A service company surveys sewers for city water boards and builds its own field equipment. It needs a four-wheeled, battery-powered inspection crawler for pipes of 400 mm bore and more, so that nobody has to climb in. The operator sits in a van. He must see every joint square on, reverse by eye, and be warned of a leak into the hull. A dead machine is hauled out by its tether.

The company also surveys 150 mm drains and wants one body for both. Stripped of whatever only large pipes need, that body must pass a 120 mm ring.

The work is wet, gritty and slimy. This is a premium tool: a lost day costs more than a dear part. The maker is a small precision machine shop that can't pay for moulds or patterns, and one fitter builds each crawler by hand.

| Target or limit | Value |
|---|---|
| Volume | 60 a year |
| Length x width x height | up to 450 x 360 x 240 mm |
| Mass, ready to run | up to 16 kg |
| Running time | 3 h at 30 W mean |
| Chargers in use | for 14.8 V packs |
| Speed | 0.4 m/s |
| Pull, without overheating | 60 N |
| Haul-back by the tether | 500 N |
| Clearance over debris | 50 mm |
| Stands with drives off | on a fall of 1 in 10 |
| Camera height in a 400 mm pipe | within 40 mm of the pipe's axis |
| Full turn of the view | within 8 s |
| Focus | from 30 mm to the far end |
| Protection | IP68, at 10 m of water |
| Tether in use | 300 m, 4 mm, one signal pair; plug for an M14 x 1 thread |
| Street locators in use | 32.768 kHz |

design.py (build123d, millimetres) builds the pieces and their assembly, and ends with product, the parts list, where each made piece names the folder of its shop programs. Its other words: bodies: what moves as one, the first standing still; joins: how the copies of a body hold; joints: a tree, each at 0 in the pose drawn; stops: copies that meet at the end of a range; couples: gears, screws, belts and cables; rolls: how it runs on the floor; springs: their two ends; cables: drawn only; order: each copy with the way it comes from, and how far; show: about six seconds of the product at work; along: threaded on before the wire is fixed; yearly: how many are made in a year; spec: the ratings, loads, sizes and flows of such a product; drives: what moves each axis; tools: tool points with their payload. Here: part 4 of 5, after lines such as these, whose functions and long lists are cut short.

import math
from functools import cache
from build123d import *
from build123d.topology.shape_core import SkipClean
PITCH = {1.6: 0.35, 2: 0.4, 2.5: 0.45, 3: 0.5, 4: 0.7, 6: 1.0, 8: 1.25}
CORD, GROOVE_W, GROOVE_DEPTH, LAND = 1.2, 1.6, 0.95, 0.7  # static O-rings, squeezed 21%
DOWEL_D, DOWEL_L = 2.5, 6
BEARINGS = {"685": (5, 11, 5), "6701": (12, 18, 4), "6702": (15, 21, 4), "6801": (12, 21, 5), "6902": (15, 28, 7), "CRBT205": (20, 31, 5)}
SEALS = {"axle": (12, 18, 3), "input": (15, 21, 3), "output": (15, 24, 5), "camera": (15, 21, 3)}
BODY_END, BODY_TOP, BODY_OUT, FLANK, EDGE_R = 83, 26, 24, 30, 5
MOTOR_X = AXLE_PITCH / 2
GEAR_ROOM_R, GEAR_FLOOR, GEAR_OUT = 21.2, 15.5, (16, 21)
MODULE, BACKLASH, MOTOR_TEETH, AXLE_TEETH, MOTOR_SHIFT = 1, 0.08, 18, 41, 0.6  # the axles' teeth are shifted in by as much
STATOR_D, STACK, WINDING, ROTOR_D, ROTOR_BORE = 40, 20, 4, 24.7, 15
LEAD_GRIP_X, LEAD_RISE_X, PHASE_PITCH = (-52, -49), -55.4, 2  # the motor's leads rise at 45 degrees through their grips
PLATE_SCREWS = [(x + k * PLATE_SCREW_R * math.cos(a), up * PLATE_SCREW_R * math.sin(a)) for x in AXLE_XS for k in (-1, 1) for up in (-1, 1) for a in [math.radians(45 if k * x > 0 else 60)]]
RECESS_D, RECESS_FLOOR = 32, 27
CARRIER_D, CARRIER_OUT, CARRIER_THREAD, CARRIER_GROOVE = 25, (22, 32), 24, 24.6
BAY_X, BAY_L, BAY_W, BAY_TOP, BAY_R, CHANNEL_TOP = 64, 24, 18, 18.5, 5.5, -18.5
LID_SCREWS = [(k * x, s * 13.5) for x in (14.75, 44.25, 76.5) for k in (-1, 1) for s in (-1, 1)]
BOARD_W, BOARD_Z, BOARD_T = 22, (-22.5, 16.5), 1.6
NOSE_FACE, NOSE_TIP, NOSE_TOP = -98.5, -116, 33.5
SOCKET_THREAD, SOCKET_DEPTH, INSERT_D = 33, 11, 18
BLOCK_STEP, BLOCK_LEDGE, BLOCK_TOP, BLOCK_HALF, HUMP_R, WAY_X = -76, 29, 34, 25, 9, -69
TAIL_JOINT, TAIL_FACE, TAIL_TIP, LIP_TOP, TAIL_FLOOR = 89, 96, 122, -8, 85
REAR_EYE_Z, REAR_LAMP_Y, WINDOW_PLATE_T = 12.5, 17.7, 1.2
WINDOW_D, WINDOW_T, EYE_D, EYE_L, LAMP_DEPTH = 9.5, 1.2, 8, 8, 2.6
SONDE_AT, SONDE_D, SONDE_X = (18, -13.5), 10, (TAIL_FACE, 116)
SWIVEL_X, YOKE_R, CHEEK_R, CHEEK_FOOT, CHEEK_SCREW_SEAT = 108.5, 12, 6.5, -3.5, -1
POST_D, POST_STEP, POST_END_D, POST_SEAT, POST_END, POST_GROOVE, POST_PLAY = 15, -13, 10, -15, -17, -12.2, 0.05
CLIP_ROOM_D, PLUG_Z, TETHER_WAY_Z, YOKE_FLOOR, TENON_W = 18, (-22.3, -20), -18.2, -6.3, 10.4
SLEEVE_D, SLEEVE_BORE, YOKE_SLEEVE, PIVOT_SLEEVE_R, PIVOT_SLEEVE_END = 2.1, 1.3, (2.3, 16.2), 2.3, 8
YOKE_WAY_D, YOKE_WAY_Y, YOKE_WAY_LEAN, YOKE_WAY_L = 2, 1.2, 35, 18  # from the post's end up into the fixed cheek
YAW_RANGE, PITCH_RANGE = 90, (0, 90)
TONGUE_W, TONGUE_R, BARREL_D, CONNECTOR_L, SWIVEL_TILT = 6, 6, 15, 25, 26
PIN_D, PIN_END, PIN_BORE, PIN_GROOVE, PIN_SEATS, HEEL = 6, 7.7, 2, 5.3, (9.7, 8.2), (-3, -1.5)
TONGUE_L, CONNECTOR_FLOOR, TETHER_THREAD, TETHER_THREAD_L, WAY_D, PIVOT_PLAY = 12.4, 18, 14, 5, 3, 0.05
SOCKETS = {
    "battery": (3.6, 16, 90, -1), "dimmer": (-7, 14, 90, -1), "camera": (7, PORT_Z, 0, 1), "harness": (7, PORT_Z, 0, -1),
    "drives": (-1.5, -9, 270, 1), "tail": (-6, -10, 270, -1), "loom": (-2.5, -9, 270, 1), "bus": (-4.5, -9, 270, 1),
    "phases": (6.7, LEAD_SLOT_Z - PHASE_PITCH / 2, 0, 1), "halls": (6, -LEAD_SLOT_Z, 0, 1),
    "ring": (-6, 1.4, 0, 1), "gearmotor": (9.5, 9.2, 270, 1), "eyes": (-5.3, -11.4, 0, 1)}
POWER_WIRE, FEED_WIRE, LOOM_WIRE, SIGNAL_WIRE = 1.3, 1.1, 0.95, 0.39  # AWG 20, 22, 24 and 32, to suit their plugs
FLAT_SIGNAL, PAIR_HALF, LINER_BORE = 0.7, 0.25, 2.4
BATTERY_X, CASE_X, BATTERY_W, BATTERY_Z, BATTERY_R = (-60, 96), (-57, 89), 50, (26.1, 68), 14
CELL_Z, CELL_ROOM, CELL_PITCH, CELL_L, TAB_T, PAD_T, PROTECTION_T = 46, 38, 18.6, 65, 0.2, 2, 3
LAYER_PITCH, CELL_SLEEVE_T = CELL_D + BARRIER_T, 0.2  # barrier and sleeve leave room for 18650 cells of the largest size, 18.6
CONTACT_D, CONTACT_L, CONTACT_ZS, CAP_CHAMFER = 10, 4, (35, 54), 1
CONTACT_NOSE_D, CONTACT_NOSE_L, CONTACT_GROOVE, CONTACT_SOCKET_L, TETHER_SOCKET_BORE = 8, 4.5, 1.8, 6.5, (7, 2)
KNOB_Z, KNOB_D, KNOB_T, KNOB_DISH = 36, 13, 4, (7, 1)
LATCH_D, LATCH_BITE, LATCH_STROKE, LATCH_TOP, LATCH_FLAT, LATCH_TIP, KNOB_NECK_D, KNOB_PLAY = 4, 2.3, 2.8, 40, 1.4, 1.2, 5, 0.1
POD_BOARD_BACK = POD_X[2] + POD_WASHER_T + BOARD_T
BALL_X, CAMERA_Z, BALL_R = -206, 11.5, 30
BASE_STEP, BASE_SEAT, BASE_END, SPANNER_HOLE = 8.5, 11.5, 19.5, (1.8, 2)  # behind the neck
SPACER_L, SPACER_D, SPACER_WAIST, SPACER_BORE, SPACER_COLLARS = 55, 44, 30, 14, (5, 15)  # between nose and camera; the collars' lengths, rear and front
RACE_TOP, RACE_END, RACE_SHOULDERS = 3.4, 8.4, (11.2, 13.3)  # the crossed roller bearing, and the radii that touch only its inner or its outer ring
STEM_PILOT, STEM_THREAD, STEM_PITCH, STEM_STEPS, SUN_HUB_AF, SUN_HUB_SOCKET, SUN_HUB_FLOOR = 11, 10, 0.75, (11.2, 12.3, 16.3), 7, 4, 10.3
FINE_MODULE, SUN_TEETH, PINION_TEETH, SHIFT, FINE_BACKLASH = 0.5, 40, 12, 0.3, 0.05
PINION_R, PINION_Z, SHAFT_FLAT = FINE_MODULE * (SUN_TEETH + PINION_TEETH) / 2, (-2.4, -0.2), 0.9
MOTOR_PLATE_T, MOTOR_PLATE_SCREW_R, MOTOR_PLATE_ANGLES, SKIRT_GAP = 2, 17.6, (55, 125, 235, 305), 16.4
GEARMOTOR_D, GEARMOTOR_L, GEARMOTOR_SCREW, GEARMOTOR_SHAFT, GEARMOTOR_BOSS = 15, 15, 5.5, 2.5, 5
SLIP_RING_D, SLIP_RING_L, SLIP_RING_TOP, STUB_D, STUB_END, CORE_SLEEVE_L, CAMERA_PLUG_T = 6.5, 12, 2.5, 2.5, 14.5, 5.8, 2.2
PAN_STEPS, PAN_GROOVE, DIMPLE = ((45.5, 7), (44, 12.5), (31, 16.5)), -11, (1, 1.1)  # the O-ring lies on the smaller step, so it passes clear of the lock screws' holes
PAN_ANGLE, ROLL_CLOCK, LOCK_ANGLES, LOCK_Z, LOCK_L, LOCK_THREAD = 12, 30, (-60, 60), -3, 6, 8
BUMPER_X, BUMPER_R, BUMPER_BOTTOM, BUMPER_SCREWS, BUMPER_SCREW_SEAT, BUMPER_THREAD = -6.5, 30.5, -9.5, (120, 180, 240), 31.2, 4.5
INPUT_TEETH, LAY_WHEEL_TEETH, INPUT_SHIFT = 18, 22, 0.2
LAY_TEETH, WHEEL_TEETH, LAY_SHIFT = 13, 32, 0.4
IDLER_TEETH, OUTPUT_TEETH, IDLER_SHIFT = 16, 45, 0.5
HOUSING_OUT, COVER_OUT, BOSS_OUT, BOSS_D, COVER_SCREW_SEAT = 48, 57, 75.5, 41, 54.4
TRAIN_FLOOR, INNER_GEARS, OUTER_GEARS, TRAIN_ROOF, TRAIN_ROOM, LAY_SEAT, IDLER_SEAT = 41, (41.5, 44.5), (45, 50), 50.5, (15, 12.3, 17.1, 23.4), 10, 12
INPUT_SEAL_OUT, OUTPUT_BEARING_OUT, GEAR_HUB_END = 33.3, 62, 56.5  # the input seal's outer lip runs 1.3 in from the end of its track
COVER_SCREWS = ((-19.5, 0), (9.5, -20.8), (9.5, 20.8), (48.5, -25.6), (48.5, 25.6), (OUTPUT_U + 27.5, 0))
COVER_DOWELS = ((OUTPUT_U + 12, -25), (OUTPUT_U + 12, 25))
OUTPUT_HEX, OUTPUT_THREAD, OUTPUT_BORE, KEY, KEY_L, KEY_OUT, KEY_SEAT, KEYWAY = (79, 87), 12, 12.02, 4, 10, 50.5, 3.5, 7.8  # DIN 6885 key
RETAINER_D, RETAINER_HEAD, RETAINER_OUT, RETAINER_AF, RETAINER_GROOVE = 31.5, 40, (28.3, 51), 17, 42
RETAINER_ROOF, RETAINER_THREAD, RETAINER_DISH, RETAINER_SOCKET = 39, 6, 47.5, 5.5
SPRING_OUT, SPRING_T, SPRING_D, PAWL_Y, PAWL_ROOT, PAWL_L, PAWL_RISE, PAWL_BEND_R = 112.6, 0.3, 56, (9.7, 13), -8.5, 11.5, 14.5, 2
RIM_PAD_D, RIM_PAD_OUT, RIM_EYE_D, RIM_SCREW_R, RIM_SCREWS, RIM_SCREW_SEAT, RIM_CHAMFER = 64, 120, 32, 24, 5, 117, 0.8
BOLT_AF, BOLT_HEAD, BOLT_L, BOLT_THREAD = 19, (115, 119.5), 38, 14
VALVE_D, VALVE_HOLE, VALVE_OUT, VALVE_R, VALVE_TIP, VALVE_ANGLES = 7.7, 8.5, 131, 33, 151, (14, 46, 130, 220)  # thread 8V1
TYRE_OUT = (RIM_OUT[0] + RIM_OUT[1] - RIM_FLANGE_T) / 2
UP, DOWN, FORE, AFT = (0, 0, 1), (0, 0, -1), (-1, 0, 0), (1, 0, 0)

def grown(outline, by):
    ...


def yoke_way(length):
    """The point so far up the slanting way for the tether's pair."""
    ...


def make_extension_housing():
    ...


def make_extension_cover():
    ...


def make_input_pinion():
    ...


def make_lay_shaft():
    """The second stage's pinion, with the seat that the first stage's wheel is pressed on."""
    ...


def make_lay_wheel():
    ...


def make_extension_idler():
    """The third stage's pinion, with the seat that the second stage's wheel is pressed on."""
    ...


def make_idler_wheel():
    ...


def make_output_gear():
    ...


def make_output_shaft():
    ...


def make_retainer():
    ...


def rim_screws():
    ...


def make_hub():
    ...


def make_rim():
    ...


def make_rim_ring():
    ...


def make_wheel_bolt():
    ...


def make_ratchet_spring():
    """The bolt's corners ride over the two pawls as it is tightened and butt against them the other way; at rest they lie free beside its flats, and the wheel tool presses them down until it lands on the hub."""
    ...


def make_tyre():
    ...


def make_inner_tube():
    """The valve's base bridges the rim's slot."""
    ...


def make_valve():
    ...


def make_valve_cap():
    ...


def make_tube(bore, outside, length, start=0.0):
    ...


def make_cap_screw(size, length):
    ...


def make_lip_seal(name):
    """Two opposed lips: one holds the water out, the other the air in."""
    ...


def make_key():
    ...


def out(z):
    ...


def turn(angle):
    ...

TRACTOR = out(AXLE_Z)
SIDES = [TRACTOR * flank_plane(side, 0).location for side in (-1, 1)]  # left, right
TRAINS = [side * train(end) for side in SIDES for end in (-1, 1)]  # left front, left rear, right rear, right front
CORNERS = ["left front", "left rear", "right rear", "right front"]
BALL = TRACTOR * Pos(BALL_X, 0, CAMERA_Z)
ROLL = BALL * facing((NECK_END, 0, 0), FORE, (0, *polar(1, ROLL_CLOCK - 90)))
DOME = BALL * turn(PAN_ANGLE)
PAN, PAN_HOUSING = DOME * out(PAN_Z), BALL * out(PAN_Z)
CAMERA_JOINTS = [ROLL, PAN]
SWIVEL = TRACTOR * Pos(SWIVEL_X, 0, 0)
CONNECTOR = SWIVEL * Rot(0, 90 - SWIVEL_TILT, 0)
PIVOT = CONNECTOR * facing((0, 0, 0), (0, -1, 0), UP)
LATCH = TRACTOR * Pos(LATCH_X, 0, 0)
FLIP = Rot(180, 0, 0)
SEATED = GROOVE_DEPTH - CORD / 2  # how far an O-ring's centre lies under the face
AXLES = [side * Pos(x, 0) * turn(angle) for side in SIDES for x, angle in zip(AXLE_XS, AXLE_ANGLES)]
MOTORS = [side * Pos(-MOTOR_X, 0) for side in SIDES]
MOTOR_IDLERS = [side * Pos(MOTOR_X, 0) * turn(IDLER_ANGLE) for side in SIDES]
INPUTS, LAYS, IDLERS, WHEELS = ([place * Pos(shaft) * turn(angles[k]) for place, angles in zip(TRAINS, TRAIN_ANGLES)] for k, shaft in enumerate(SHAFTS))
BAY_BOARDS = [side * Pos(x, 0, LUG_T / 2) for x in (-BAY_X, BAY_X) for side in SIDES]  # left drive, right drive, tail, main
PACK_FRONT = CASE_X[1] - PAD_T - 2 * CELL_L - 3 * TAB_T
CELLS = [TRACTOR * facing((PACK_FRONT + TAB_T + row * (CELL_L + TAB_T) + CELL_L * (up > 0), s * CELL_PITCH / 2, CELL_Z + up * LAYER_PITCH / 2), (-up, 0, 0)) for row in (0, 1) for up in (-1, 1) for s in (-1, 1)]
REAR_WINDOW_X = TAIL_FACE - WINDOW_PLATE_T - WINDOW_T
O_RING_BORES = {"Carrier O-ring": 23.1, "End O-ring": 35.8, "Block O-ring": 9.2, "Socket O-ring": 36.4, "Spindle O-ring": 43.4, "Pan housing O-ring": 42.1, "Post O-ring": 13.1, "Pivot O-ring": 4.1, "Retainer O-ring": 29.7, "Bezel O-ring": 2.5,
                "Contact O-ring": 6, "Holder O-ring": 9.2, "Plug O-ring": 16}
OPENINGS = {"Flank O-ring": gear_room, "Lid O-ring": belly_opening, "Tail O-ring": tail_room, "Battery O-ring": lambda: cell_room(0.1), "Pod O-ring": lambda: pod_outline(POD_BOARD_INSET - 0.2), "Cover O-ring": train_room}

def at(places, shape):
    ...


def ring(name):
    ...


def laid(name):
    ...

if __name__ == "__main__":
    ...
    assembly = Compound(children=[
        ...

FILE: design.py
        *at(SIDES, make_extension_housing()),  # Extension housing
        *at(SIDES, make_retainer()),  # Retainer
        *at([p * out(RETAINER_GROOVE + GROOVE_W / 2) for p in SIDES], ring("Retainer O-ring")),  # Retainer O-ring
        *at(TRAINS, make_extension_cover()),  # Extension cover
        *at([p * out(HOUSING_OUT - SEATED) for p in TRAINS], laid("Cover O-ring")),  # Cover O-ring
        *at([p * Pos(u, v, COVER_SCREW_SEAT) for p in TRAINS for u, v in COVER_SCREWS], make_cap_screw(2.5, 12)),  # Cover screw
        *at([p * Pos(u, v, HOUSING_OUT - DOWEL_L / 2) for p in TRAINS for u, v in COVER_DOWELS], make_tube(0, DOWEL_D, DOWEL_L)),  # Cover dowel
        *at([p * out(INPUT_SEAL_OUT + SEALS["input"][2]) * FLIP for p in INPUTS], make_lip_seal("input")),  # Input seal
        *at([p * out(BOSS_OUT - SEALS["output"][2]) for p in WHEELS], make_lip_seal("output")),  # Output seal
        *at(INPUTS, make_input_pinion()),  # Input pinion
        *at(LAYS, make_lay_shaft()),  # Lay shaft
        *at(LAYS, make_lay_wheel()),  # Lay wheel
        *at(IDLERS, make_extension_idler()),  # Extension idler
        *at(IDLERS, make_idler_wheel()),  # Idler wheel
        *at(WHEELS, make_output_gear()),  # Output gear
        *at(WHEELS, make_tube(12.05, 14, OUTER_GEARS[0] - TRAIN_FLOOR, TRAIN_FLOOR)),  # Output spacer
        *at(WHEELS, make_output_shaft()),  # Output shaft
        *at(WHEELS, make_key()),  # Key
        *at(WHEELS, make_hub()),  # Hub
        *at(WHEELS, make_rim_ring()),  # Rim ring
        *at(WHEELS, make_rim()),  # Rim
        *at([p * out(SPRING_OUT) for p in WHEELS], make_ratchet_spring()),  # Ratchet spring
        *at([p * Pos(x, y, RIM_SCREW_SEAT) for p in WHEELS for x, y in rim_screws()], make_cap_screw(3, 10)),  # Rim screw
        *at(WHEELS, make_wheel_bolt()),  # Wheel bolt
        *at([p * out(TYRE_OUT) for p in WHEELS], make_tyre()),  # Tyre
        *at([p * out(TYRE_OUT) for p in WHEELS], make_inner_tube()),  # Inner tube
        *at(WHEELS, make_valve()),  # Valve
        *at([p * Pos(VALVE_R, 0, VALVE_TIP) for p in WHEELS], make_valve_cap()),  # Valve cap
    ])


# ---------------------------------------------------------------- The product
def n(name, *numbers):
    """Names of copies."""
    return [f"{name}-{k}" for k in numbers]


def first(name, count, after=0):
    return n(name, *range(after + 1, after + count + 1))


def one(*names):
    return [f"{name}-1" for name in names]


def point(place, *local):
    return [round(v, 3) for v in (place * Pos(*local)).position]


def way(place, *local):
    return [round(v, 4) for v in (place * Pos(*local)).position - place.position]


def thread(male, d, pitch, start, end):
    return {"male": male, "d": d, "pitch": pitch, "from": list(start), "to": list(end)}


def made(name, material, finish, *threads):
    return name, {"folder": name.lower().replace(" ", "_"), "material": material, "finish": finish, **({"threads": list(threads)} if threads else {})}


def bought(name, what, material, finish, grams=None, **more):
    return name, {"bought": what, "material": material, "finish": finish, **({"grams": grams} if grams else {}), **more}


BRASS = ("brass C360", "brass")
STAINLESS = ("stainless steel 316", "stainless steel")
BLACK = ("aluminium 6061-T6", "black anodised")
HARD_STAINLESS = ("stainless steel 420", "stainless steel")
GEAR_STEEL = ("case-hardening steel 16MnCr5", "steel")
# Screws are A2 stainless and go in with medium thread lock
SCREWS = {
    "Plate screw": "ISO4762 M2.5x8", "Block screw": "ISO4762 M2.5x8", "Cover screw": "ISO4762 M2.5x12", "Nose screw": "ISO4762 M3x16", "Tail screw": "ISO4762 M3x8", "Rim screw": "ISO4762 M3x10",
    "Board screw": "ISO4762 M2x5", "Camera board screw": "ISO4762 M2x8", "Bumper screw": "ISO4762 M2x5", "Window screw": "ISO4762 M2x4", "Shelf screw": "ISO4762 M2x4", "Dome screw": "ISO4762 M2x12", "Front cap screw": "ISO4762 M2x6",
    "Rear cap screw": "ISO4762 M2x8", "Knob screw": "ISO10642 M2x8", "Pod screw": "ISO4762 M4x35", "Gearmotor screw": "ISO4762 M1.6x4", "Lid screw": "ISO10642 M2.5x8",
    "Tail plate screw": "ISO10642 M2.5x8", "Neck screw": "ISO10642 M2x6", "Motor plate screw": "ISO10642 M2x6", "Cheek screw": "ISO4762 M2x6",
    "Lead cover screw": "ISO10642 M2x5", "Plug screw": "ISO10642 M2x5", "Holder screw": "ISO4762 M1.6x5",
    **dict.fromkeys(("Plate dowel", "Cover dowel", "Carrier dowel", "Nose dowel", "Tail dowel", "Yaw stop"), "ISO2338 2.5x6"),
}
MOTOR = "frameless brushless torque motor 40 x 20, bore 15, 14.8 V, 0.11 N m/A, 1.1 ohm, 0.25 N m rated, 0.75 N m at 6.8 A, Hall sensors, winding thermistor"
GEARMOTOR = "flat DC gear motor 15 x 15 with encoder, 12 V 0.5 W, 324:1, 33 rpm, 0.03 N m rated, 0.05 N m peak"
SLIP_RING = "capsule slip ring 6.5 x 12, 12 ways, 1 A"
INNER_TUBE = "inner tube 200 x 50 with bent valve TR87"
PIECES = dict([
    *(made(name, *BRASS) for name in ("Body", "Side plate", "Belly lid", "Contact block", "Tail plate", "Tail block", "Swivel plug", "Battery case", "Battery front cap", "Battery rear cap", "Camera pinion", "Pivot pin", "Bearing collar")),
    made("Nose", *BRASS, thread(False, SOCKET_THREAD, 1, (NOSE_FACE, 0, CAMERA_Z), (NOSE_FACE + SOCKET_DEPTH - 2, 0, CAMERA_Z))),
    *(made(name, *STAINLESS) for name in ("Swivel yoke", "Swivel cheek", "Tether connector", "Rear ring", "Pod body", "Pod lens block", "Pod bezel", "Neck", "Dome", "Spindle", "Sun gear", "Hub", "Latch bolt", "Latch knob", "Contact holder")),
    made("Pan housing", *STAINLESS, thread(False, STEM_THREAD, STEM_PITCH, (0, 0, -STEM_STEPS[0] - 0.2), (0, 0, -PAN_STEPS[-1][1]))),
    made("Sun hub", *BRASS, thread(True, STEM_THREAD, STEM_PITCH, (0, 0, -STEM_STEPS[1]), (0, 0, -STEM_STEPS[2]))),
    *(made(name, "aluminium 6061-T6", "aluminium") for name in ("Motor plate", "Lead cover")),
    made("Latch spring", "stainless steel 304", "stainless steel"),
    made("Camera spacer", *BLACK, thread(True, SOCKET_THREAD, 1, (0, 0, -1.6), (0, 0, BASE_SEAT - BASE_END)), thread(False, SOCKET_THREAD, 1, (0, 0, SPACER_L), (0, 0, SPACER_L - SOCKET_DEPTH + 2))),
    made("Camera base", *STAINLESS, thread(True, SOCKET_THREAD, 1, (0, 0, -BASE_SEAT - 1.6), (0, 0, -BASE_END)), thread(False, STEM_THREAD, STEM_PITCH, (0, 0, -STEM_STEPS[0] - 0.2), (0, 0, CAMERA_PLUG_T - BASE_END))),
    made("Seal carrier", *BRASS, thread(True, CARRIER_THREAD, 1, (0, 0, RECESS_FLOOR + 1.6), (0, 0, CARRIER_OUT[1]))),
    made("Retainer", *STAINLESS, thread(False, CARRIER_THREAD, 1, (0, 0, RETAINER_OUT[0]), (0, 0, RETAINER_OUT[0] + RETAINER_THREAD))),
    made("Wheel bolt", *STAINLESS, thread(True, 6, 1, (0, 0, BOLT_HEAD[0] - BOLT_L + BOLT_THREAD), (0, 0, BOLT_HEAD[0] - BOLT_L))),
    *(made(name, *HARD_STAINLESS) for name in ("Axle", "Input pinion")),
    made("Output shaft", *HARD_STAINLESS, thread(False, 6, 1, (0, 0, OUTPUT_HEX[1]), (0, 0, OUTPUT_HEX[1] - OUTPUT_THREAD))),
    *(made(name, *GEAR_STEEL) for name in ("Motor shaft", "Motor idler", "Lay shaft", "Lay wheel", "Extension idler", "Idler wheel", "Output gear")),
    *(made(name, *BLACK) for name in ("Extension housing", "Extension cover", "Rim", "Rim ring", "Bumper", "Window plate")),
    ("Ratchet spring", {**made("Ratchet spring", "stainless spring steel 301", "blackened steel")[1], "flexible": True}),
    *(made(name, "FR4", "green plastic") for name in ("Drive board", "Main board", "Tail board", "Camera board")),
    made("Lamp board", "FR4", "white plastic"),
    *((name, {"bought": what, "finish": "stainless steel"}) for name, what in SCREWS.items()),
    *((f"{half} ring {number}", {"bought": f"BEARING {number}"}) for number in ("685", "6801", "6902") for half in ("Inner", "Outer")),
    *(bought(f"{half} ring {number}", "ball bearing {}, {} x {} x {}".format(number, *BEARINGS[number]), "bearing steel", "steel") for number in ("6701", "6702") for half in ("Inner", "Outer")),
    *(bought(f"{half} ring CRBT205", "crossed roller bearing CRBT205A, {} x {} x {}, C0 1.29 kN".format(*BEARINGS["CRBT205"]), "bearing steel", "steel") for half in ("Inner", "Outer")),
    *(bought(f"{name.capitalize()} seal", "double-acting rotary shaft seal {} x {} x {}, NBR with PTFE-faced lips, 11 bar".format(*size), "rubber NBR", "black rubber") for name, size in SEALS.items()),
    *(bought(name, f"ORING {bore}x{CORD}", "rubber NBR", "black rubber") for name, bore in O_RING_BORES.items()),
    *(bought(name, f"O-ring NBR 70, {grown(opening(), LAND + GROOVE_W / 2).outer_wire().length / math.pi - CORD:.0f} x {CORD}", "rubber NBR", "black rubber") for name, opening in OPENINGS.items()),
    bought("Stator", MOTOR, "laminated silicon steel and copper", "copper", 125),
    bought("Rotor", MOTOR, "steel ring with neodymium magnets", "nickel", 46),
    bought("Gearmotor", GEARMOTOR, "steel and plastic", "black plastic", 7.5, threads=[thread(False, 1.6, 0.35, (0, s * GEARMOTOR_SCREW, 0), (0, s * GEARMOTOR_SCREW, 3)) for s in (-1, 1)]),
    bought("Gearmotor shaft", GEARMOTOR, "steel", "steel"),
    bought("Slip ring body", SLIP_RING, "plastic and gold", "black plastic", 1.2),
    bought("Slip ring core", SLIP_RING, "plastic and gold", "gold", 0.3),
    bought("Home switch", "Hall switch 3 x 6, 3.3 V", "plastic", "black plastic", 0.2),
    bought("Home magnet", "samarium-cobalt disc magnet 2 x 1", "samarium-cobalt", "nickel", 0.03),
    bought("Clutch ring", "tolerance ring 15 x 16 x 2.4, torque limiter, slips at 0.15 N m", "stainless spring steel", "steel", 0.2, flexible=True),
    bought("Neck plug", "in-line nano plug and socket, 6 poles, 1 A, keyed", "plastic and gold", "black plastic", 0.2),
    bought("Lock screw", "cone point set screw ISO 4027 M2.5 x 6, A2", "stainless steel", "stainless steel", threads=[thread(True, 2.5, PITCH[2.5], (0, 0, LOCK_L + 0.125), (0, 0, 1.25))]),
    bought("Idler spacer", "spacer ring 5 x 7 x 1.5", "steel", "steel"),
    bought("Output spacer", "spacer ring 12 x 14 x 4", "steel", "steel"),
    bought("Bezel screw", "self-sealing socket cap screw M2 x 18, A2, with an O-ring in its head", "stainless steel", "stainless steel", threads=[thread(True, 2, PITCH[2], (0, 0, 0), (0, 0, -18))]),
    bought("Board washer", "nylon washer 2.2 x 5 x 0.3", "PA6", "white plastic"),
    bought("Heat pad", "thermal gap pad 0.6, cut to shape and drawn as squeezed", "silicone", "grey rubber"),
    bought("Port bush", "nylon cable bush 14 x 12 x 8.5", "PA6", "white plastic"),
    *(bought(name, "silicone sleeving 3.1 x 2.4", "silicone", "black rubber") for name in ("Lead liner", "Tether liner", "Core sleeve")),
    *(bought(name, "silicone sleeving 2.1 x 1.3", "silicone", "black rubber") for name in ("Yoke sleeve", "Pivot sleeve")),
    bought("Post eyelet", "PTFE wire guide eyelet 6 x 2.2 x 2.4, bell-mouthed", "PTFE", "white plastic"),
    *(bought(name, "silicone sponge strip 8 x 3, cut to 14, slit and drawn as squeezed", "silicone foam", "black foam") for name in ("Phase lead grip", "Hall lead grip")),
    bought("Contact bush", "silicone sealing bush 14 x 10 x 4.8 with a face lip, 40 Shore A", "silicone", "black rubber"),
    bought("Board spacer", "nylon spacer M2, 4 x 2", "PA6", "white plastic"),
    bought("Key", "parallel key DIN 6885 A 4 x 4 x 10", "steel C45", "steel"),
    bought("Post circlip", "shaft circlip DIN 471 10 x 1, groove 9.6 x 1.1", "stainless spring steel", "steel", flexible=True),
    bought("Contact plug", "sealed coaxial spring-contact plug 10 mm, 3 poles, 10 A", "brass and PEEK", "gold", 2.4),
    bought("Contact socket", "sealed coaxial contact socket 10 mm, 3 poles, 10 A, with pressure relief valve", "brass and PEEK", "gold", 1.8),
    bought("Tether socket", "sealed coaxial contact socket 10 mm, 2 poles, with air valve", "brass and PEEK", "black plastic", 1.5),
    bought("Camera socket", "spring-pin contact insert 18 mm, 6 poles, 2 A", "PEEK and brass", "black plastic", 2),
    bought("Camera plug", "ring contact insert 18 mm, 6 poles, 2 A", "PEEK and brass", "gold", 1.5),
    bought("Camera module", "CMOS camera module 1/4 inch, 5.1 mm lens, composite video, 3.3 V 0.3 W", "plastic and glass", "black plastic", 1.5),
    bought("Focusing camera", "CMOS camera module 1/4 inch, 5.1 mm lens with liquid lens and its I2C driver, focus 20 mm to infinity, composite video, 3.3 V 0.35 W", "plastic and glass", "black plastic", 2),
    bought("LED", "white LED on 8 mm metal-core carrier, 12 V 4 W, 600 lm", "aluminium and silicone", "#f0e6b4 plastic", 0.3),
    bought("Window", "sapphire window 9.5 x 1.2", "glass", "clear"),
    bought("Lamp glass", "toughened glass window 21 x 2", "glass", "clear"),
    bought("Optic", "LED collimator 19 mm, 30 degrees", "acrylic", "chrome"),
    bought("Sonde", "sonde coil 1 mH for 32.768 kHz, on ferrite, potted, 10 x 20 with a 6 x 3 foot", "ferrite, copper and epoxy", "black plastic", 7),
    bought("Cell", "lithium-ion cell 18650, 3.7 V 3450 mAh", "nickel-plated steel", "nickel", 47),
    bought("Cell ring", "self-adhesive insulating ring for 18650 cells, 17.5 x 9 x 0.3", "fish paper", "#3f6b57 paper", 0.06),
    bought("Cell barrier", "aramid insulating paper 0.3, adhesive on both faces, cut to 130 x 36", "aramid paper", "#e6d9a8 paper", 1.4),
    bought("Cell tab", "battery tab 8 x 0.2 x 26.6", "nickel-plated steel", "nickel"),
    bought("Cell link", "battery tab plate for four cells, 26.6 x 26.6 x 0.2", "nickel-plated steel", "nickel"),
    bought("Cell sleeve", "heat-shrink battery sleeve 0.2", "PVC", "blue plastic"),
    bought("Cell pad", "self-adhesive battery end pad 38 x 38 x 2", "foam", "black foam"),
    bought("Cell buffer", "self-adhesive battery buffer 38 x 38 x 12", "foam", "black foam"),  # drawn as squeezed, by 30%
    bought("Protection board", "lithium-ion protection module 4S 14.8 V 10 A, with balancer and thermistor", "FR4", "green plastic", 6),
    bought("Tyre", "pneumatic tyre 200 x 50, knobbly", "rubber NR", "#262626 rubber", 330),
    bought("Inner tube", INNER_TUBE, "butyl rubber", "black rubber", 70),
    bought("Valve", INNER_TUBE, "brass", "brass", threads=[thread(True, VALVE_D, 0.794, (VALVE_R, 0, VALVE_TIP), (VALVE_R, 0, VALVE_TIP - 8))]),
    bought("Valve cap", "metal tyre valve cap", "brass", "brass", threads=[thread(False, VALVE_D, 0.794, (0, 0, -7), (0, 0, 0))]),
])

# Which body carries each bearing's inner and outer ring, in the order of BEARING_PLACES
FLANKS = ["left", "right"]
AXLE_BODIES = ["left front axle", "left middle axle", "left rear axle", "right rear axle", "right middle axle", "right front axle"]
BODIES = {"tractor": []}
for k, body in enumerate(AXLE_BODIES, 1):
    BODIES[body] = n("Axle", k) + n("Inner ring 685", k) + n("Inner ring 6701", k)
for k, flank in enumerate(FLANKS, 1):
    BODIES[f"{flank} motor"] = n("Motor shaft", k) + n("Rotor", k) + n("Idler spacer", 3 - k) + n("Inner ring 685", 5 + 2 * k, 6 + 2 * k, 13 - k)
    BODIES[f"{flank} idler"] = n("Motor idler", k) + n("Outer ring 685", 10 + k)
WHEEL_PIECES = ("Output gear", "Output spacer", "Output shaft", "Key", "Inner ring 6801", "Inner ring 6902", "Hub", "Rim ring", "Rim", "Ratchet spring", "Wheel bolt", "Tyre", "Inner tube", "Valve", "Valve cap")
for k, corner in enumerate(CORNERS, 1):
    BODIES[f"{corner} axle"] += n("Input pinion", k) + n("Inner ring 6702", k) + n("Inner ring 685", 12 + k)
    BODIES[f"{corner} lay shaft"] = n("Lay shaft", k) + n("Lay wheel", k) + n("Inner ring 685", 24 + k, 28 + k)
    BODIES[f"{corner} idler"] = n("Extension idler", k) + n("Idler wheel", k) + n("Inner ring 685", 16 + k, 20 + k)
    BODIES[f"{corner} wheel"] = [f"{name}-{k}" for name in WHEEL_PIECES] + first("Rim screw", RIM_SCREWS, RIM_SCREWS * (k - 1))


def on_spindle(k):
    """What turns with a camera joint's spindle."""
    return ([f"{name}-{k}" for name in ("Spindle", "Spindle O-ring", "Camera seal", "Outer ring CRBT205", "Motor plate", "Gearmotor", "Slip ring body")]
            + first("Gearmotor screw", 2, 2 * k - 2) + first("Motor plate screw", 4, 4 * k - 4))


BODIES["neck"] = (on_spindle(1) + one("Neck", "Bumper", "Pan housing", "Pan housing O-ring", "Home magnet") + first("Neck screw", 6) + first("Bumper screw", 3) + first("Lock screw", 2) + first("Neck plug", 2)
                  + [f"{name}-2" for name in ("Sun hub", "Bearing collar", "Inner ring CRBT205", "Clutch ring", "Sun gear", "Slip ring core", "Core sleeve")])
BODIES["dome"] = on_spindle(2) + one("Dome", "Camera board", "Focusing camera", "Home switch") + first("Shelf screw", 2) + first("Dome screw", 4) + first("Board spacer", 2) + first("Camera board screw", 2) + first("Window", 3) + first("LED", 2)
BODIES["rotate pinion"], BODIES["pan pinion"] = (n("Camera pinion", k) + n("Gearmotor shaft", k) for k in (1, 2))
BODIES["yoke"] = one("Swivel yoke", "Swivel cheek", "Post O-ring", "Post circlip", "Post eyelet", "Yoke sleeve") + first("Cheek screw", 2)
BODIES["connector"] = one("Tether connector", "Tether socket", "Pivot pin", "Pivot O-ring", "Pivot sleeve")
BODIES["battery"] = (one("Battery case", "Battery front cap", "Battery rear cap", "Cell link", "Cell barrier", "Cell sleeve", "Protection board", "Cell buffer", "Latch spring") + first("Battery O-ring", 2) + first("Front cap screw", 4) + first("Rear cap screw", 4)
                     + first("Contact socket", 2) + first("Cell", 8) + first("Cell ring", 8) + first("Cell tab", 4) + first("Cell pad", 2))
BODIES["latch"] = one("Latch bolt", "Latch knob", "Knob screw")


def hinge(name, on, moves, place, **more):
    return {"name": name, "type": "hinge", "on": on, "moves": moves, "at": point(place, 0, 0, 0), "axis": way(place, 0, 0, 1), **more}


def across_hinge(body, place, z):
    """A shaft of the drive; all count their turns about -y, which rolls the crawler forward."""
    return {**hinge(body, "tractor", body, place * out(z)), "axis": [0, -1, 0]}


JOINTS = [
    *(across_hinge(f"{corner} wheel", place, OUTPUT_BEARING_OUT) for corner, place in zip(CORNERS, WHEELS)),
    *(across_hinge(f"{corner} idler", place, TRAIN_FLOOR) for corner, place in zip(CORNERS, IDLERS)),
    *(across_hinge(f"{corner} lay shaft", place, TRAIN_FLOOR) for corner, place in zip(CORNERS, LAYS)),
    *(across_hinge(body, place, BODY_OUT) for body, place in zip(AXLE_BODIES, AXLES)),
    *(across_hinge(f"{flank} motor", place, 0) for flank, place in zip(FLANKS, MOTORS)),
    *(across_hinge(f"{flank} idler", place, GEAR_OUT[0]) for flank, place in zip(FLANKS, MOTOR_IDLERS)),
    hinge("rotate", "tractor", "neck", ROLL * out(-(RACE_TOP + RACE_END) / 2)),
    hinge("pan", "neck", "dome", PAN * out(-(RACE_TOP + RACE_END) / 2)),
    hinge("rotate pinion", "neck", "rotate pinion", ROLL * Pos(PINION_R, 0, MOTOR_PLATE_T)),
    hinge("pan pinion", "dome", "pan pinion", PAN * Pos(PINION_R, 0, MOTOR_PLATE_T)),
    hinge("swivel yaw", "tractor", "yoke", SWIVEL * out(LIP_TOP - 3), range=[-YAW_RANGE, YAW_RANGE], holds_by=one("Post O-ring", "Tail block")),
    hinge("swivel pitch", "yoke", "connector", SWIVEL * Rot(90, 0, 0), range=[PITCH_RANGE[0] - SWIVEL_TILT, PITCH_RANGE[1] - SWIVEL_TILT], holds_by=one("Pivot O-ring", "Swivel yoke")),
    {"name": "battery", "type": "slide", "on": "tractor", "moves": "battery", "at": point(TRACTOR, 0, 0, BODY_TOP), "axis": list(AFT), "range": [0, BATTERY_X[1] - BATTERY_X[0]], "comes_out": True,
     "after": {"latch": LATCH_STROKE}, "holds_by": one("Latch bolt", "Tail block")},
    {"name": "latch", "type": "slide", "on": "battery", "moves": "latch", "at": point(LATCH, 0, 0, KNOB_Z), "axis": list(UP), "range": [0, LATCH_STROKE]},
]
STOPS = [
    *({"joint": "swivel yaw", "at": angle, "between": one("Swivel yoke", "Yaw stop")} for angle in (-YAW_RANGE, YAW_RANGE)),
    {"joint": "swivel pitch", "at": PITCH_RANGE[1] - SWIVEL_TILT, "between": one("Tether connector", "Swivel yoke")},
    *({"joint": "latch", "at": lift, "between": one("Latch knob", "Battery rear cap")} for lift in (0, LATCH_STROKE)),
    {"joint": "battery", "at": 0, "between": one("Battery front cap", "Contact block")},
]


def mesh(follower, driver):
    """Each is (joint, copy, teeth)."""
    return {"follows": follower[0], "drive": driver[0], "ratio": -driver[2] / follower[2], "between": [follower[1], driver[1]]}


COUPLES = []
for s, flank in enumerate(FLANKS):
    a, b = 2 * s + 1, 2 * s + 2
    axles = [(AXLE_BODIES[3 * s + k], f"Axle-{3 * s + k + 1}", AXLE_TEETH) for k in range(3)]
    near, far = ([(f"{CORNERS[k - 1]} {joint}", f"{piece}-{k}", teeth) for joint, piece, teeth in (
        ("axle", "Input pinion", INPUT_TEETH), ("lay shaft", "Lay wheel", LAY_WHEEL_TEETH), ("lay shaft", "Lay shaft", LAY_TEETH),
        ("idler", "Idler wheel", WHEEL_TEETH), ("idler", "Extension idler", IDLER_TEETH), ("wheel", "Output gear", OUTPUT_TEETH))] for k in (a, b))
    motor, idler = (f"{flank} motor", f"Motor shaft-{s + 1}", MOTOR_TEETH), (f"{flank} idler", f"Motor idler-{s + 1}", MOTOR_TEETH)
    COUPLES += [*(mesh(near[k], near[k + 1]) for k in (4, 2, 0)), mesh(motor, axles[0]), mesh(axles[1], motor), mesh(idler, axles[1]), mesh(axles[2], idler), *(mesh(far[k + 1], far[k]) for k in (0, 2, 4))]
COUPLES += [{"follows": f"{joint} pinion", "drive": joint, "ratio": SUN_TEETH / PINION_TEETH, "between": [f"Camera pinion-{k}", f"Sun gear-{k}"]} for k, joint in enumerate(("rotate", "pan"), 1)]

EXTENSION_RATIO = LAY_WHEEL_TEETH / INPUT_TEETH * WHEEL_TEETH / LAY_TEETH * OUTPUT_TEETH / IDLER_TEETH
DRIVE_RATIO, DRIVE_EFFICIENCY = AXLE_TEETH / MOTOR_TEETH * EXTENSION_RATIO, 0.88
MOTOR_TORQUES, GEARMOTOR_TORQUES = {"rated": 0.25, "peak": 0.66}, {"rated": 0.03, "peak": 0.05}  # N m; the drive boards limit their motors to 6 A
LIP_DRAG = {name: 1.24e-4 * bore**2 for name, (bore, _, _) in SEALS.items()}  # N m
SEAL_DRAG = (3 * LIP_DRAG["axle"] + 2 * LIP_DRAG["input"]) * EXTENSION_RATIO + 2 * LIP_DRAG["output"]  # of one side, at its wheels
CAMERA_DRAG = LIP_DRAG["camera"] + 0.005  # with the bearing and the slip ring
CAMERA_RATIO, CAMERA_EFFICIENCY = SUN_TEETH / PINION_TEETH, 0.9
# A side's two wheels are geared together and share its torque
DRIVES = [
    *({"joint": f"{corner} wheel", "by": [f"Stator-{k}", f"Rotor-{k}"], **{word: round(torque * DRIVE_RATIO * DRIVE_EFFICIENCY - SEAL_DRAG, 2) for word, torque in MOTOR_TORQUES.items()}, "speed": 305, "brake": False}
      for k, corner in enumerate(CORNERS[::2], 1)),
    *({"joint": joint, "by": [f"Gearmotor-{k}", f"Gearmotor shaft-{k}"], **{word: round(torque * CAMERA_RATIO * CAMERA_EFFICIENCY - CAMERA_DRAG, 3) for word, torque in GEARMOTOR_TORQUES.items()}, "speed": 59, "brake": False}
      for k, joint in enumerate(("rotate", "pan"), 1)),
]


def joined(how, these, those):
    """Each of these with its like among those; a shorter list serves several in a row."""
    return [[copy, those[k * len(those) // len(these)], how] for k, copy in enumerate(these)]


JOINS = [
    *joined("press", first("Seal carrier", 6), first("Side plate", 2)),
    *joined("glue", first("Seal carrier", 6), first("Side plate", 2)),  # retaining compound under the flange
    *joined("press", first("Carrier dowel", 4), first("Side plate", 2)),
    *joined("press", first("Axle seal", 6), first("Seal carrier", 6)),
    *joined("press", first("Outer ring 6701", 6), first("Seal carrier", 6)),
    *joined("press", first("Outer ring 685", 6), one("Body")),
    *joined("press", n("Outer ring 685", 7, 10, 8, 9), first("Side plate", 2)),
    *joined("press", n("Outer ring 685", 11, 12), first("Motor idler", 2)),
    *joined("press", first("Outer ring 685", 4, 12) + first("Outer ring 685", 4, 20) + first("Outer ring 685", 4, 28), first("Extension cover", 4) * 3),
    *joined("press", first("Outer ring 685", 4, 16) + first("Outer ring 685", 4, 24) + first("Outer ring 6702", 4) + first("Outer ring 6801", 4) + first("Input seal", 4), first("Extension housing", 2) * 5),
    *joined("press", first("Outer ring 6902", 4) + first("Output seal", 4), first("Extension cover", 4) * 2),
    *joined("press", first("Lay wheel", 4) + first("Idler wheel", 4), first("Lay shaft", 4) + first("Extension idler", 4)),
    *joined("press", first("Outer ring CRBT205", 2) + first("Camera seal", 2), first("Spindle", 2) * 2),
    *joined("press", first("Plate dowel", 4) + first("Nose dowel", 2), one("Body")),
    *joined("press", first("Tail dowel", 2), one("Tail plate")),
    *joined("press", first("Cover dowel", 8), first("Extension housing", 2)),
    *joined("glue", first("Stator", 2), one("Body")),
    *joined("glue", first("Rotor", 2), first("Motor shaft", 2)),
    *joined("press", first("Clutch ring", 2), first("Sun hub", 2)),
    *joined("press", first("Sun gear", 2), first("Clutch ring", 2)),  # a knock or a hand turns the gear on the ring, and spares the gear motor
    *joined("glue", one("Home magnet"), one("Pan housing")),
    *joined("glue", one("Home switch"), n("Spindle", 2)),
    *joined("glue", first("Slip ring body", 2), first("Motor plate", 2)),
    *joined("press", first("Core sleeve", 2), first("Sun hub", 2)),
    *joined("press", first("Slip ring core", 2), first("Core sleeve", 2)),
    *joined("glue", first("Camera pinion", 2), first("Gearmotor shaft", 2)),
    *joined("glue", first("Neck plug", 2), one("Neck")),  # a dab of silicone
    *joined("glue", one("Camera plug", "Camera socket", "Tether socket"), one("Camera base", "Nose", "Tether connector")),
    *joined("glue", n("Camera plug", 2) + n("Camera socket", 2), one("Camera spacer")),
    *joined("glue", first("Window", 6) + one("Focusing camera", "Camera module"), ["Dome-1"] * 3 + ["Tail block-1"] * 3 + one("Dome", "Tail block")),
    *joined("glue", first("LED", 4), one("Dome", "Tail block")),
    *joined("glue", one("Sonde"), one("Tail block")),
    *joined("glue", one("Rear ring"), one("Window plate")),
    *joined("press", one("Yaw stop", "Tether liner") + first("Lead liner", 3), one("Tail block")),
    *joined("press", one("Post eyelet", "Yoke sleeve", "Pivot sleeve"), one("Swivel yoke", "Swivel yoke", "Pivot pin")),
    *joined("glue", one("Port bush"), one("Body")),
    *joined("press", one("Pivot pin"), one("Tether connector")),
    *joined("glue", one("Pivot pin"), one("Tether connector")),  # retaining compound seals the fit
    *joined("glue", first("Contact bush", 2), one("Contact block", "Contact holder")),  # the plugs float in these, and find their sockets
    *joined("glue", first("Contact plug", 2), first("Contact bush", 2)),
    *joined("glue", first("Contact socket", 2), one("Battery front cap")),
    *joined("glue", first("Lamp glass", 4), one("Pod lens block")),
    *joined("weld", first("Cell", 8), n("Cell tab", 1, 2) + 2 * one("Cell link")),
    *joined("weld", first("Cell", 8), n("Cell tab", 3, 4, 3, 4)),  # each of these is two tabs, welded to their cells and folded together
    *joined("glue", first("Cell ring", 8), first("Cell", 8)),
    *joined("glue", first("Cell", 8), one("Cell barrier")),
    *joined("glue", first("Cell pad", 2), one("Cell tab", "Cell link")),
    *joined("glue", one("Protection board", "Cell buffer"), one("Cell pad", "Protection board")),
]


def put(copies, place=None, *toward, travel=30, **more):
    """One step: the copies come from that way of that place."""
    return {"put": [copies] if isinstance(copies, str) else copies, **({"from": way(place, *toward), "travel": travel} if place is not None else {}), **more}


def group(name, *steps):
    return {"group": name, "steps": list(steps)}


def bearing(number, *copies):
    return n(f"Inner ring {number}", *copies) + n(f"Outer ring {number}", *copies)


def each(copies, places, *toward, travel=30):
    return [put(copy, place, *toward, travel=travel) for copy, place in zip(copies, places)]


def stretched(copy):
    return put(copy, in_place="opened")


def flank_steps(s):
    side, k, axles = SIDES[s], s + 1, range(3 * s + 1, 3 * s + 4)
    return [
        put([f"Phase lead grip-{k}", f"Hall lead grip-{k}"], side, *UP), put(f"Lead cover-{k}", side, *UP), put(first("Lead cover screw", 2, 2 * s), side, *UP),
        *(put(bearing("685", a), side, *UP) for a in axles), put(n("Axle", *axles), side, *UP),
        group(f"idler {k}", put(f"Motor idler-{k}"), put(bearing("685", 10 + k), side, *DOWN)), put(f"@idler {k}", side, *UP), put(f"Idler spacer-{k}", side, *UP),
        put(first("Plate dowel", 2, 2 * s), side, *UP), put(f"Flank O-ring-{k}", side, *UP),
        *(group(f"carrier {a}", put(f"Seal carrier-{a}"), stretched(f"Carrier O-ring-{a}"), put(bearing("6701", a), side, *DOWN), put(f"Axle seal-{a}", side, *UP)) for a in axles),
        group(f"side plate {k}", put(f"Side plate-{k}"), put(first("Carrier dowel", 2, 2 * s), side, *DOWN), *(put(f"@carrier {a}", side, *DOWN) for a in axles), *(put(bearing("685", b), side, *DOWN) for b in ((7, 10), (8, 9))[s])),
        put(f"@side plate {k}", side, *UP), put(first("Plate screw", len(PLATE_SCREWS), len(PLATE_SCREWS) * s), side, *UP),
    ]


def camera_joint(k, *fixed):
    """The steps that build a camera joint on its fixed piece."""
    place = CAMERA_JOINTS[k - 1]
    return [
        group(f"spindle {k}", put(f"Spindle-{k}"), put(f"Camera seal-{k}", place, *DOWN), put(f"Bearing collar-{k}", place, *UP), put(bearing("CRBT205", k), place, *UP),
              *([put("Home switch-1", place, *UP)] if place is PAN else [])),
        group(f"sun {k}", put(f"Sun hub-{k}"), put(f"Clutch ring-{k}", place, *UP), put(f"Sun gear-{k}", place, *UP), put(f"Core sleeve-{k}", place, *DOWN)),
        group(f"motor plate {k}", put(f"Motor plate-{k}"), put([f"Gearmotor-{k}", f"Gearmotor shaft-{k}"], place, *UP), put(n("Gearmotor screw", 2 * k - 1, 2 * k), place, *DOWN), put(f"Camera pinion-{k}", place, *DOWN),
              put([f"Slip ring body-{k}", f"Slip ring core-{k}"], place, *UP)),
        group(f"joint {k}", *fixed, *(put(f"@{name} {k}", place, *UP) for name in ("spindle", "sun", "motor plate")), put(first("Motor plate screw", 4, 4 * k - 4), place, *UP), put(f"Spindle O-ring-{k}", place, *UP)),
    ]


def train_steps(k):
    place = TRAINS[k - 1]
    return [
        put(f"Input seal-{k}", place, *DOWN), put(bearing("6702", k), place, *UP), put(bearing("685", 16 + k), place, *UP), put(bearing("685", 24 + k), place, *UP), put(bearing("6801", k), place, *UP),
        put(f"Input pinion-{k}", place, *UP), put(f"@cluster {k}", place, *UP), put(f"@lay {k}", place, *UP), put(f"@output {k}", place, *UP), put(n("Cover dowel", 2 * k - 1, 2 * k), place, *UP), put(f"Cover O-ring-{k}", place, *UP),
        put(f"@cover {k}", place, *UP, travel=50), put(first("Cover screw", len(COVER_SCREWS), len(COVER_SCREWS) * (k - 1)), place, *UP),
    ]

def train_groups(k):
    place = WHEELS[k - 1]
    return [
        group(f"cluster {k}", put(f"Extension idler-{k}"), put(f"Idler wheel-{k}", place, *DOWN)),
        group(f"lay {k}", put(f"Lay shaft-{k}"), put(f"Lay wheel-{k}", place, *UP)),
        group(f"output {k}", put(f"Output shaft-{k}"), put(f"Key-{k}", place, *AFT), put(f"Output gear-{k}", place, *DOWN), put(f"Output spacer-{k}", place, *DOWN)),
        group(f"cover {k}", put(f"Extension cover-{k}"), *(put(bearing("685", after + k), place, *DOWN) for after in (12, 20, 28)), put(bearing("6902", k), place, *DOWN), put(f"Output seal-{k}", place, *UP)),
    ]


def wheel_steps(k):
    place = WHEELS[k - 1]
    return [
        group(f"tyre {k}", put([f"Inner tube-{k}", f"Valve-{k}"]), put(f"Tyre-{k}", in_place="opened")),  # the tyre's beads are spread, and the tube with its valve is tucked in
        group(f"wheel {k}", put(f"Rim-{k}"), put(f"@tyre {k}", place, *DOWN, travel=60), put(f"Valve cap-{k}", place, *UP), put(f"Rim ring-{k}", place, *DOWN),
              put(f"Ratchet spring-{k}", place, *DOWN), put(f"Hub-{k}", place, *DOWN), put(first("Rim screw", RIM_SCREWS, RIM_SCREWS * (k - 1)), place, *UP, travel=55)),
        put(f"@wheel {k}", place, *UP), put(f"Wheel bolt-{k}", place, *UP, travel=85),
    ]


T = TRACTOR
ORDER = [
    put("Body-1"),
    *each(first("Stator", 2), SIDES, *UP, travel=45),
    *(step for k, side in enumerate(SIDES, 1) for step in (group(f"motor shaft {k}", put(f"Motor shaft-{k}"), put(f"Rotor-{k}", side, *DOWN, travel=45)), put(f"@motor shaft {k}", side, *UP, travel=60))),
    *flank_steps(0), *flank_steps(1),
    put("Block O-ring-1", T, *UP), group("contact block", put("Contact block-1"), put("Contact bush-1", T, *AFT), put("Contact plug-1", T, *AFT), stretched("Contact O-ring-1")), put("@contact block", T, *UP), put(first("Block screw", 4), T, *UP),
    put("End O-ring-1", T, *FORE), put(first("Nose dowel", 2), T, *FORE), put("Nose-1", T, *FORE), put(first("Nose screw", 4), T, *FORE, travel=45), put("Camera socket-1", T, *FORE, travel=40), put("Socket O-ring-1", T, *FORE),
    put("End O-ring-2", T, *AFT), put("Port bush-1", T, *AFT), put("Tail plate-1", T, *AFT), put(first("Tail plate screw", 4), T, *AFT), put(first("Tail dowel", 2), T, *AFT), put("Tail O-ring-1", T, *AFT),
    group("connector", put("Tether connector-1"), put("Pivot pin-1", PIVOT, *UP), stretched("Pivot O-ring-1"), put("Pivot sleeve-1", in_place="threaded"), put("Tether socket-1", CONNECTOR, *UP)),
    group("swivel", put("Swivel yoke-1"), stretched("Post O-ring-1"), put("Yoke sleeve-1", T, *(yoke_way(0) - yoke_way(1))), put("Post eyelet-1", T, *DOWN),
          put("@connector", PIVOT, *DOWN, turn={"at": point(PIVOT, 0, 0, 0), "axis": way(PIVOT, *UP), "angle": PITCH_RANGE[1] - SWIVEL_TILT}), put("Swivel cheek-1", PIVOT, *DOWN), put(first("Cheek screw", 2), T, *UP)),
    group("plug", put("Swivel plug-1"), stretched("Plug O-ring-1")),
    group("window plate", put("Window plate-1"), put("Rear ring-1", T, *AFT)),
    group("tail", put("Tail block-1"), put(first("Lead liner", 3) + one("Tether liner"), T, *FORE), put(["Camera module-1", "LED-3", "LED-4"], T, *AFT), put(first("Window", 3, 3), T, *AFT), put("@window plate", T, *AFT), put(first("Window screw", 2), T, *AFT), put("Sonde-1", T, *AFT),
          put("Yaw stop-1", T, *UP, travel=45), put("@swivel", path=[[0, 0, LIP_TOP - POST_END + 0.5], [45, 0, LIP_TOP - POST_END + 0.5]]), put("Post circlip-1", T, *DOWN), put("@plug", T, *DOWN), put(first("Plug screw", 2), T, *DOWN)),
    put("@tail", T, *AFT), put(first("Tail screw", 4), T, *AFT, travel=45),
    # The leads of motors, deck, nose and tail now hang out of the belly: they are plugged in beside it, and the lid goes on last
    group("lid", put("Belly lid-1"), *(step for k, board in enumerate(("Drive board-1", "Drive board-2", "Tail board-1", "Main board-1")) for step in (put(board, BAY_BOARDS[k], *UP), put(first("Board screw", 2, 2 * k), BAY_BOARDS[k], *UP)))),
    put("Lid O-ring-1", T, *DOWN), put("@lid", T, *DOWN, travel=50), put(first("Lid screw", len(LID_SCREWS)), T, *DOWN),
    # Camera
    *camera_joint(1, put("Camera base-1")), *camera_joint(2, put("Pan housing-1"), put("Home magnet-1", PAN, *UP), stretched("Pan housing O-ring-1")),
    group("dome", put("Dome-1"), put(["Focusing camera-1", "LED-1", "LED-2"], DOME, *FORE), put(first("Window", 3), DOME, *FORE)),
    group("pan unit", put("@joint 2"), put(first("Board spacer", 2), PAN, *UP), put("Camera board-1", PAN, *UP), put(first("Camera board screw", 2), PAN, *UP), put("@dome", PAN, *UP), put(first("Shelf screw", 2) + first("Dome screw", 4), PAN, *UP, travel=40)),
    group("camera", put("Neck-1"), put("@joint 1", ROLL, *DOWN), put(first("Neck screw", 6), ROLL, *DOWN), put("Camera plug-1", ROLL, *DOWN), put(first("Neck plug", 2), T, *UP, travel=40),
          put("@pan unit", T, *UP, travel=55), *each(first("Lock screw", 2), [BALL * turn(a) for a in LOCK_ANGLES], *AFT), put("Bumper-1", T, *FORE), *each(first("Bumper screw", 3), [BALL * turn(a) for a in BUMPER_SCREWS], *AFT)),
    group("spacer", put("Camera spacer-1"), put("Camera socket-2", T, *FORE), put("Camera plug-2", T, *AFT), put("Socket O-ring-2", T, *FORE)), put("@spacer", T, *FORE, travel=40),
    put("@camera", T, *FORE, travel=40),
    # Light pod and battery
    group("lens block", put("Pod lens block-1"), put("Pod O-ring-1", T, *AFT)),
    group("holder", put("Contact holder-1"), put("Contact bush-2", T, *AFT), put("Contact plug-2", T, *AFT), stretched("Contact O-ring-2"), put("Holder O-ring-1", T, *FORE)),
    group("pod", put("Pod body-1"), put("@holder", T, *AFT), put(first("Holder screw", 4), T, *AFT, travel=35),
          put("Heat pad-1", T, *FORE), put("Lamp board-1", T, *FORE), put(first("Board washer", 6), T, *FORE), put("@lens block", T, *FORE), put(first("Optic", 4), T, *FORE), put(first("Lamp glass", 4), T, *FORE),
          put(first("Bezel O-ring", 6), T, *FORE), put("Pod bezel-1", T, *FORE), put(first("Bezel screw", 6), T, *FORE)),
    put("@pod", T, *UP), put(first("Pod screw", 2), T, *UP, travel=50),
    *(group(f"cell {k}", put(f"Cell-{k}"), put(f"Cell ring-{k}", place, *UP)) for k, place in enumerate(CELLS, 1)),
    group("pack", put("Cell tab-3"), *(put(f"@cell {k}", T, *toward) for k, toward in zip((1, 2, 5, 6), (FORE, FORE, AFT, AFT))), put("Cell link-1", T, *AFT),
          *(put(copy, T, *UP) for copy in ("Cell barrier-1", "@cell 7", "@cell 8", "Cell tab-4", "@cell 3", "@cell 4")), put(first("Cell tab", 2), T, *FORE), put("Cell sleeve-1", T, *FORE, travel=140), put("Cell pad-1", T, *FORE), put("Cell pad-2", T, *AFT), put("Protection board-1", T, *FORE), put("Cell buffer-1", T, *FORE)),
    group("front cap", put("Battery front cap-1"), put(first("Contact socket", 2), T, *AFT)),
    group("battery", put("Battery case-1"), put("@pack", T, *AFT, travel=145), put("Battery O-ring-1", T, *FORE), put("@front cap", T, *FORE), put(first("Front cap screw", 4), T, *FORE),
          put("Battery O-ring-2", T, *AFT), put("Battery rear cap-1", T, *AFT), put(first("Rear cap screw", 4), T, *AFT),
          put("Latch spring-1", T, *DOWN, travel=35), put("Latch bolt-1", T, *DOWN), put("Latch knob-1", T, *AFT), put("Knob screw-1", T, *AFT)),
    put("@battery", T, *AFT, travel=165),  # the sprung bolt rides up on its bevel, and drops into its hole
    # Extensions and wheels
    *(step for k in range(1, 5) for step in train_groups(k)),
    *(step for k, side in enumerate(SIDES, 1) for step in (
        group(f"extension {k}", put(f"Extension housing-{k}"), *train_steps(2 * k - 1), *train_steps(2 * k)), put(f"@extension {k}", side, *UP),
        group(f"retainer {k}", put(f"Retainer-{k}"), stretched(f"Retainer O-ring-{k}")), put(f"@retainer {k}", side, *UP))),
    *(step for k in range(1, 5) for step in wheel_steps(k)),
]


def lead(d, colour, body, place, *corners, radius=None):
    """A wire, or a flat cable of that thickness: straight runs between the corners, which are bent at over three diameters."""
    corners = [Vector(corner) for corner in corners]
    runs = [(b - a).normalized() for a, b in zip(corners, corners[1:])]
    marks = [(corners[0], runs[0])]
    for corner, before, after in zip(corners[1:], runs, runs[1:]):
        reach = (radius or 3.3 * d) * math.tan(math.radians(before.get_angle(after)) / 2)
        marks += [(corner - before * reach, before), (corner + after * reach, after)]
    return {"d": d, "finish": f"{colour} plastic", "through": [[body, point(place, *p), way(place, *run)] for p, run in marks + [(corners[-1], runs[-1])]]}


def mouth(board, socket, frame=TRACTOR, thick=BOARD_T, aside=0.0):
    """Where a lead leaves its plug, seen in that frame."""
    u, v, heading, side = SOCKETS[socket]
    return (frame.inverse() * board * Pos(u, v, thick / 2 + side * (thick / 2 + 1)) * turn(heading) * Pos(0, aside)).position


def battery_leads():
    board, back, poles = PACK_FRONT - PAD_T, BATTERY_X[0] - CONTACT_L, ((POWER_WIRE, "red", -1.6), (SIGNAL_WIRE, "white", 0), (POWER_WIRE, "black", 1.6))
    ends = [lead(POWER_WIRE, colour, "battery", T, (PACK_FRONT, 0, z), (board, 0, z)) for colour, z in (("black", CELL_Z - LAYER_PITCH / 2), ("red", CELL_Z + LAYER_PITCH / 2))]
    taps = [lead(SIGNAL_WIRE, "yellow", "battery", T, (board, y, CELL_Z + z), (x - 3, y, CELL_Z + z), (x, y, CELL_Z + end))
            for row, y, z, end in ((1, 0, -1, 4 - LAYER_PITCH / 2), (1, 0, 1, LAYER_PITCH / 2 - 4), (2, 1, 1, 2)) for x in [PACK_FRONT + row * (CELL_L + TAB_T)]]
    sockets = [lead(d, colour, "battery", T, (board - PROTECTION_T, y, z), (BATTERY_X[0] + CONTACT_SOCKET_L, y, z)) for z in CONTACT_ZS for d, colour, y in poles]
    pod = [lead(d, colour, "tractor", T, (back, y, CONTACT_ZS[1]), (POD_BOARD_BACK, y, CONTACT_ZS[1])) for d, colour, y in poles]
    # Each pole is a flat pair of wires, on two ways of the main board's plug
    tractor = [lead(FEED_WIRE, colour, "tractor", T, (back, end.Y, CONTACT_ZS[0] + k), (WAY_X - k, end.Y, CONTACT_ZS[0] + k), (WAY_X - k, end.Y, BAY_TOP + 3), end)
               for colour, k, aside in (("red", -1, 2), ("black", 1, -2)) for end in [mouth(BAY_BOARDS[3], "battery", aside=aside)]]
    end, turning = mouth(BAY_BOARDS[3], "dimmer"), BAY_TOP - 1.3
    tractor.append(lead(SIGNAL_WIRE, "white", "tractor", T, (back, -1, CONTACT_ZS[0]), (WAY_X, -1, CONTACT_ZS[0]), (WAY_X, -1, turning), (end.X, end.Y, turning), end))
    return ends + taps + sockets + pod + tractor


def tractor_leads():
    left, right, tail = (mouth(board, socket) for board, socket in zip(BAY_BOARDS, ("bus", "bus", "loom")))
    a, b, c = (mouth(BAY_BOARDS[3], socket, aside=k) for socket, k in (("drives", -2.7), ("drives", 0.8), ("tail", 0)))
    high, low, past_lug = CHANNEL_TOP - 2.7, CHANNEL_TOP - 4.1, BOARD_W / 2 - BAY_X
    loom = [lead(LOOM_WIRE, "grey", "tractor", T, start, (start.X, start.Y, z), *((x, y, z) for x, y in run), (end.X, end.Y, z), end) for start, end, z, run in (
        (a, left, high, ((-46, a.Y), (-46, left.Y))), (b, right, low, ()))]
    loom.append(lead(FLAT_SIGNAL, "grey", "tractor", T, c, c - (0, 0, 3), (past_lug, c.Y, c.Z - 3), (past_lug, c.Y, low), (-40, c.Y, low), (-20, tail.Y, low), (tail.X, tail.Y, low), tail))
    motors = []
    for board, side in zip(BAY_BOARDS, SIDES):
        for d, colour, socket, aside in (*((POWER_WIRE, colour, "phases", (k - 0.5) * PHASE_PITCH) for k, colour in enumerate(("blue", "yellow", "green"))), (FLAT_SIGNAL, "grey", "halls", 0)):
            start, winding = mouth(board, socket, side, aside=aside), STACK / 2 + WINDING / 2
            motors.append(lead(d, colour, "tractor", side, start, (LEAD_RISE_X, start.Y, start.Z), (LEAD_RISE_X + winding - start.Z, start.Y, winding), (-MOTOR_X - math.sqrt(18.2**2 - start.Y**2), start.Y, winding)))
    start, socket_back = mouth(BAY_BOARDS[3], "camera"), NOSE_FACE + SOCKET_DEPTH + 2
    return loom + motors + [lead(FLAT_SIGNAL, "grey", "tractor", T, start, start - (2.5, 0, 0), (1.5 - BODY_END, 0, CAMERA_Z - 1.5), (socket_back, 0, CAMERA_Z - 1.5))]


def tether_wire(colour, k, *to_tail):
    """Through the eyelet, up the yoke's slanting way, along the hollow pivot pin and into the connector. It is sleeved in each, and crosses both joints on their axes, so the tether's swing only twists it."""
    lean = math.radians(YOKE_WAY_LEAN)
    foot, top = (yoke_way(length) - (k, 0, 0) for length in (YOKE_WAY_Y / math.sin(lean), -POST_END / math.cos(lean)))
    fixed = lead(SIGNAL_WIRE, colour, "tractor", T, *to_tail, (SWIVEL_X - k, 0, TETHER_WAY_Z + k), (SWIVEL_X - k, 0, POST_END + 1))
    yoke = lead(SIGNAL_WIRE, colour, "yoke", SWIVEL, (-k, 0, POST_END), foot, top, (-k, 1 - PIN_END, 0))
    connector = lead(SIGNAL_WIRE, colour, "connector", CONNECTOR, (-k, -PIVOT_SLEEVE_R - 0.5, 0), (-k, 0, 0), (-k, 0, CONNECTOR_FLOOR), radius=PIVOT_SLEEVE_R)
    return {**fixed, "through": fixed["through"][:-1] + yoke["through"][1:] + connector["through"]}


def tail_leads():
    room, lamp_back = (TAIL_FLOOR + TAIL_JOINT) / 2, REAR_WINDOW_X - LAMP_DEPTH

    def to_room(aside, y, z, x):
        start = mouth(BAY_BOARDS[2], "harness", aside=aside)
        return start, (room, start.Y, start.Z), (room, y, z), (x, y, z)

    start = mouth(BAY_BOARDS[2], "harness", aside=4)
    leads = [lead(FLAT_SIGNAL, "grey", "tractor", T, start, start + (3, 0, 0), (BODY_END - 1, 0, REAR_EYE_Z - 1.5), (REAR_WINDOW_X - EYE_L, 0, REAR_EYE_Z - 1.5))]
    for k, colour in ((-PAIR_HALF, "red"), (PAIR_HALF, "black")):
        leads += [lead(SIGNAL_WIRE, colour, "tractor", T, *to_room(1.4 + k + 0.7 * s, s * REAR_LAMP_Y, REAR_EYE_Z + k, lamp_back)) for s in (-1, 1)]
        leads.append(lead(SIGNAL_WIRE, colour, "tractor", T, *to_room(k, SONDE_AT[0], SONDE_AT[1] + k, SONDE_X[0])))
        leads.append(tether_wire(colour, k, *to_room(k - 1, 0, TETHER_WAY_Z + k, SWIVEL_X)[:-1]))
    return leads
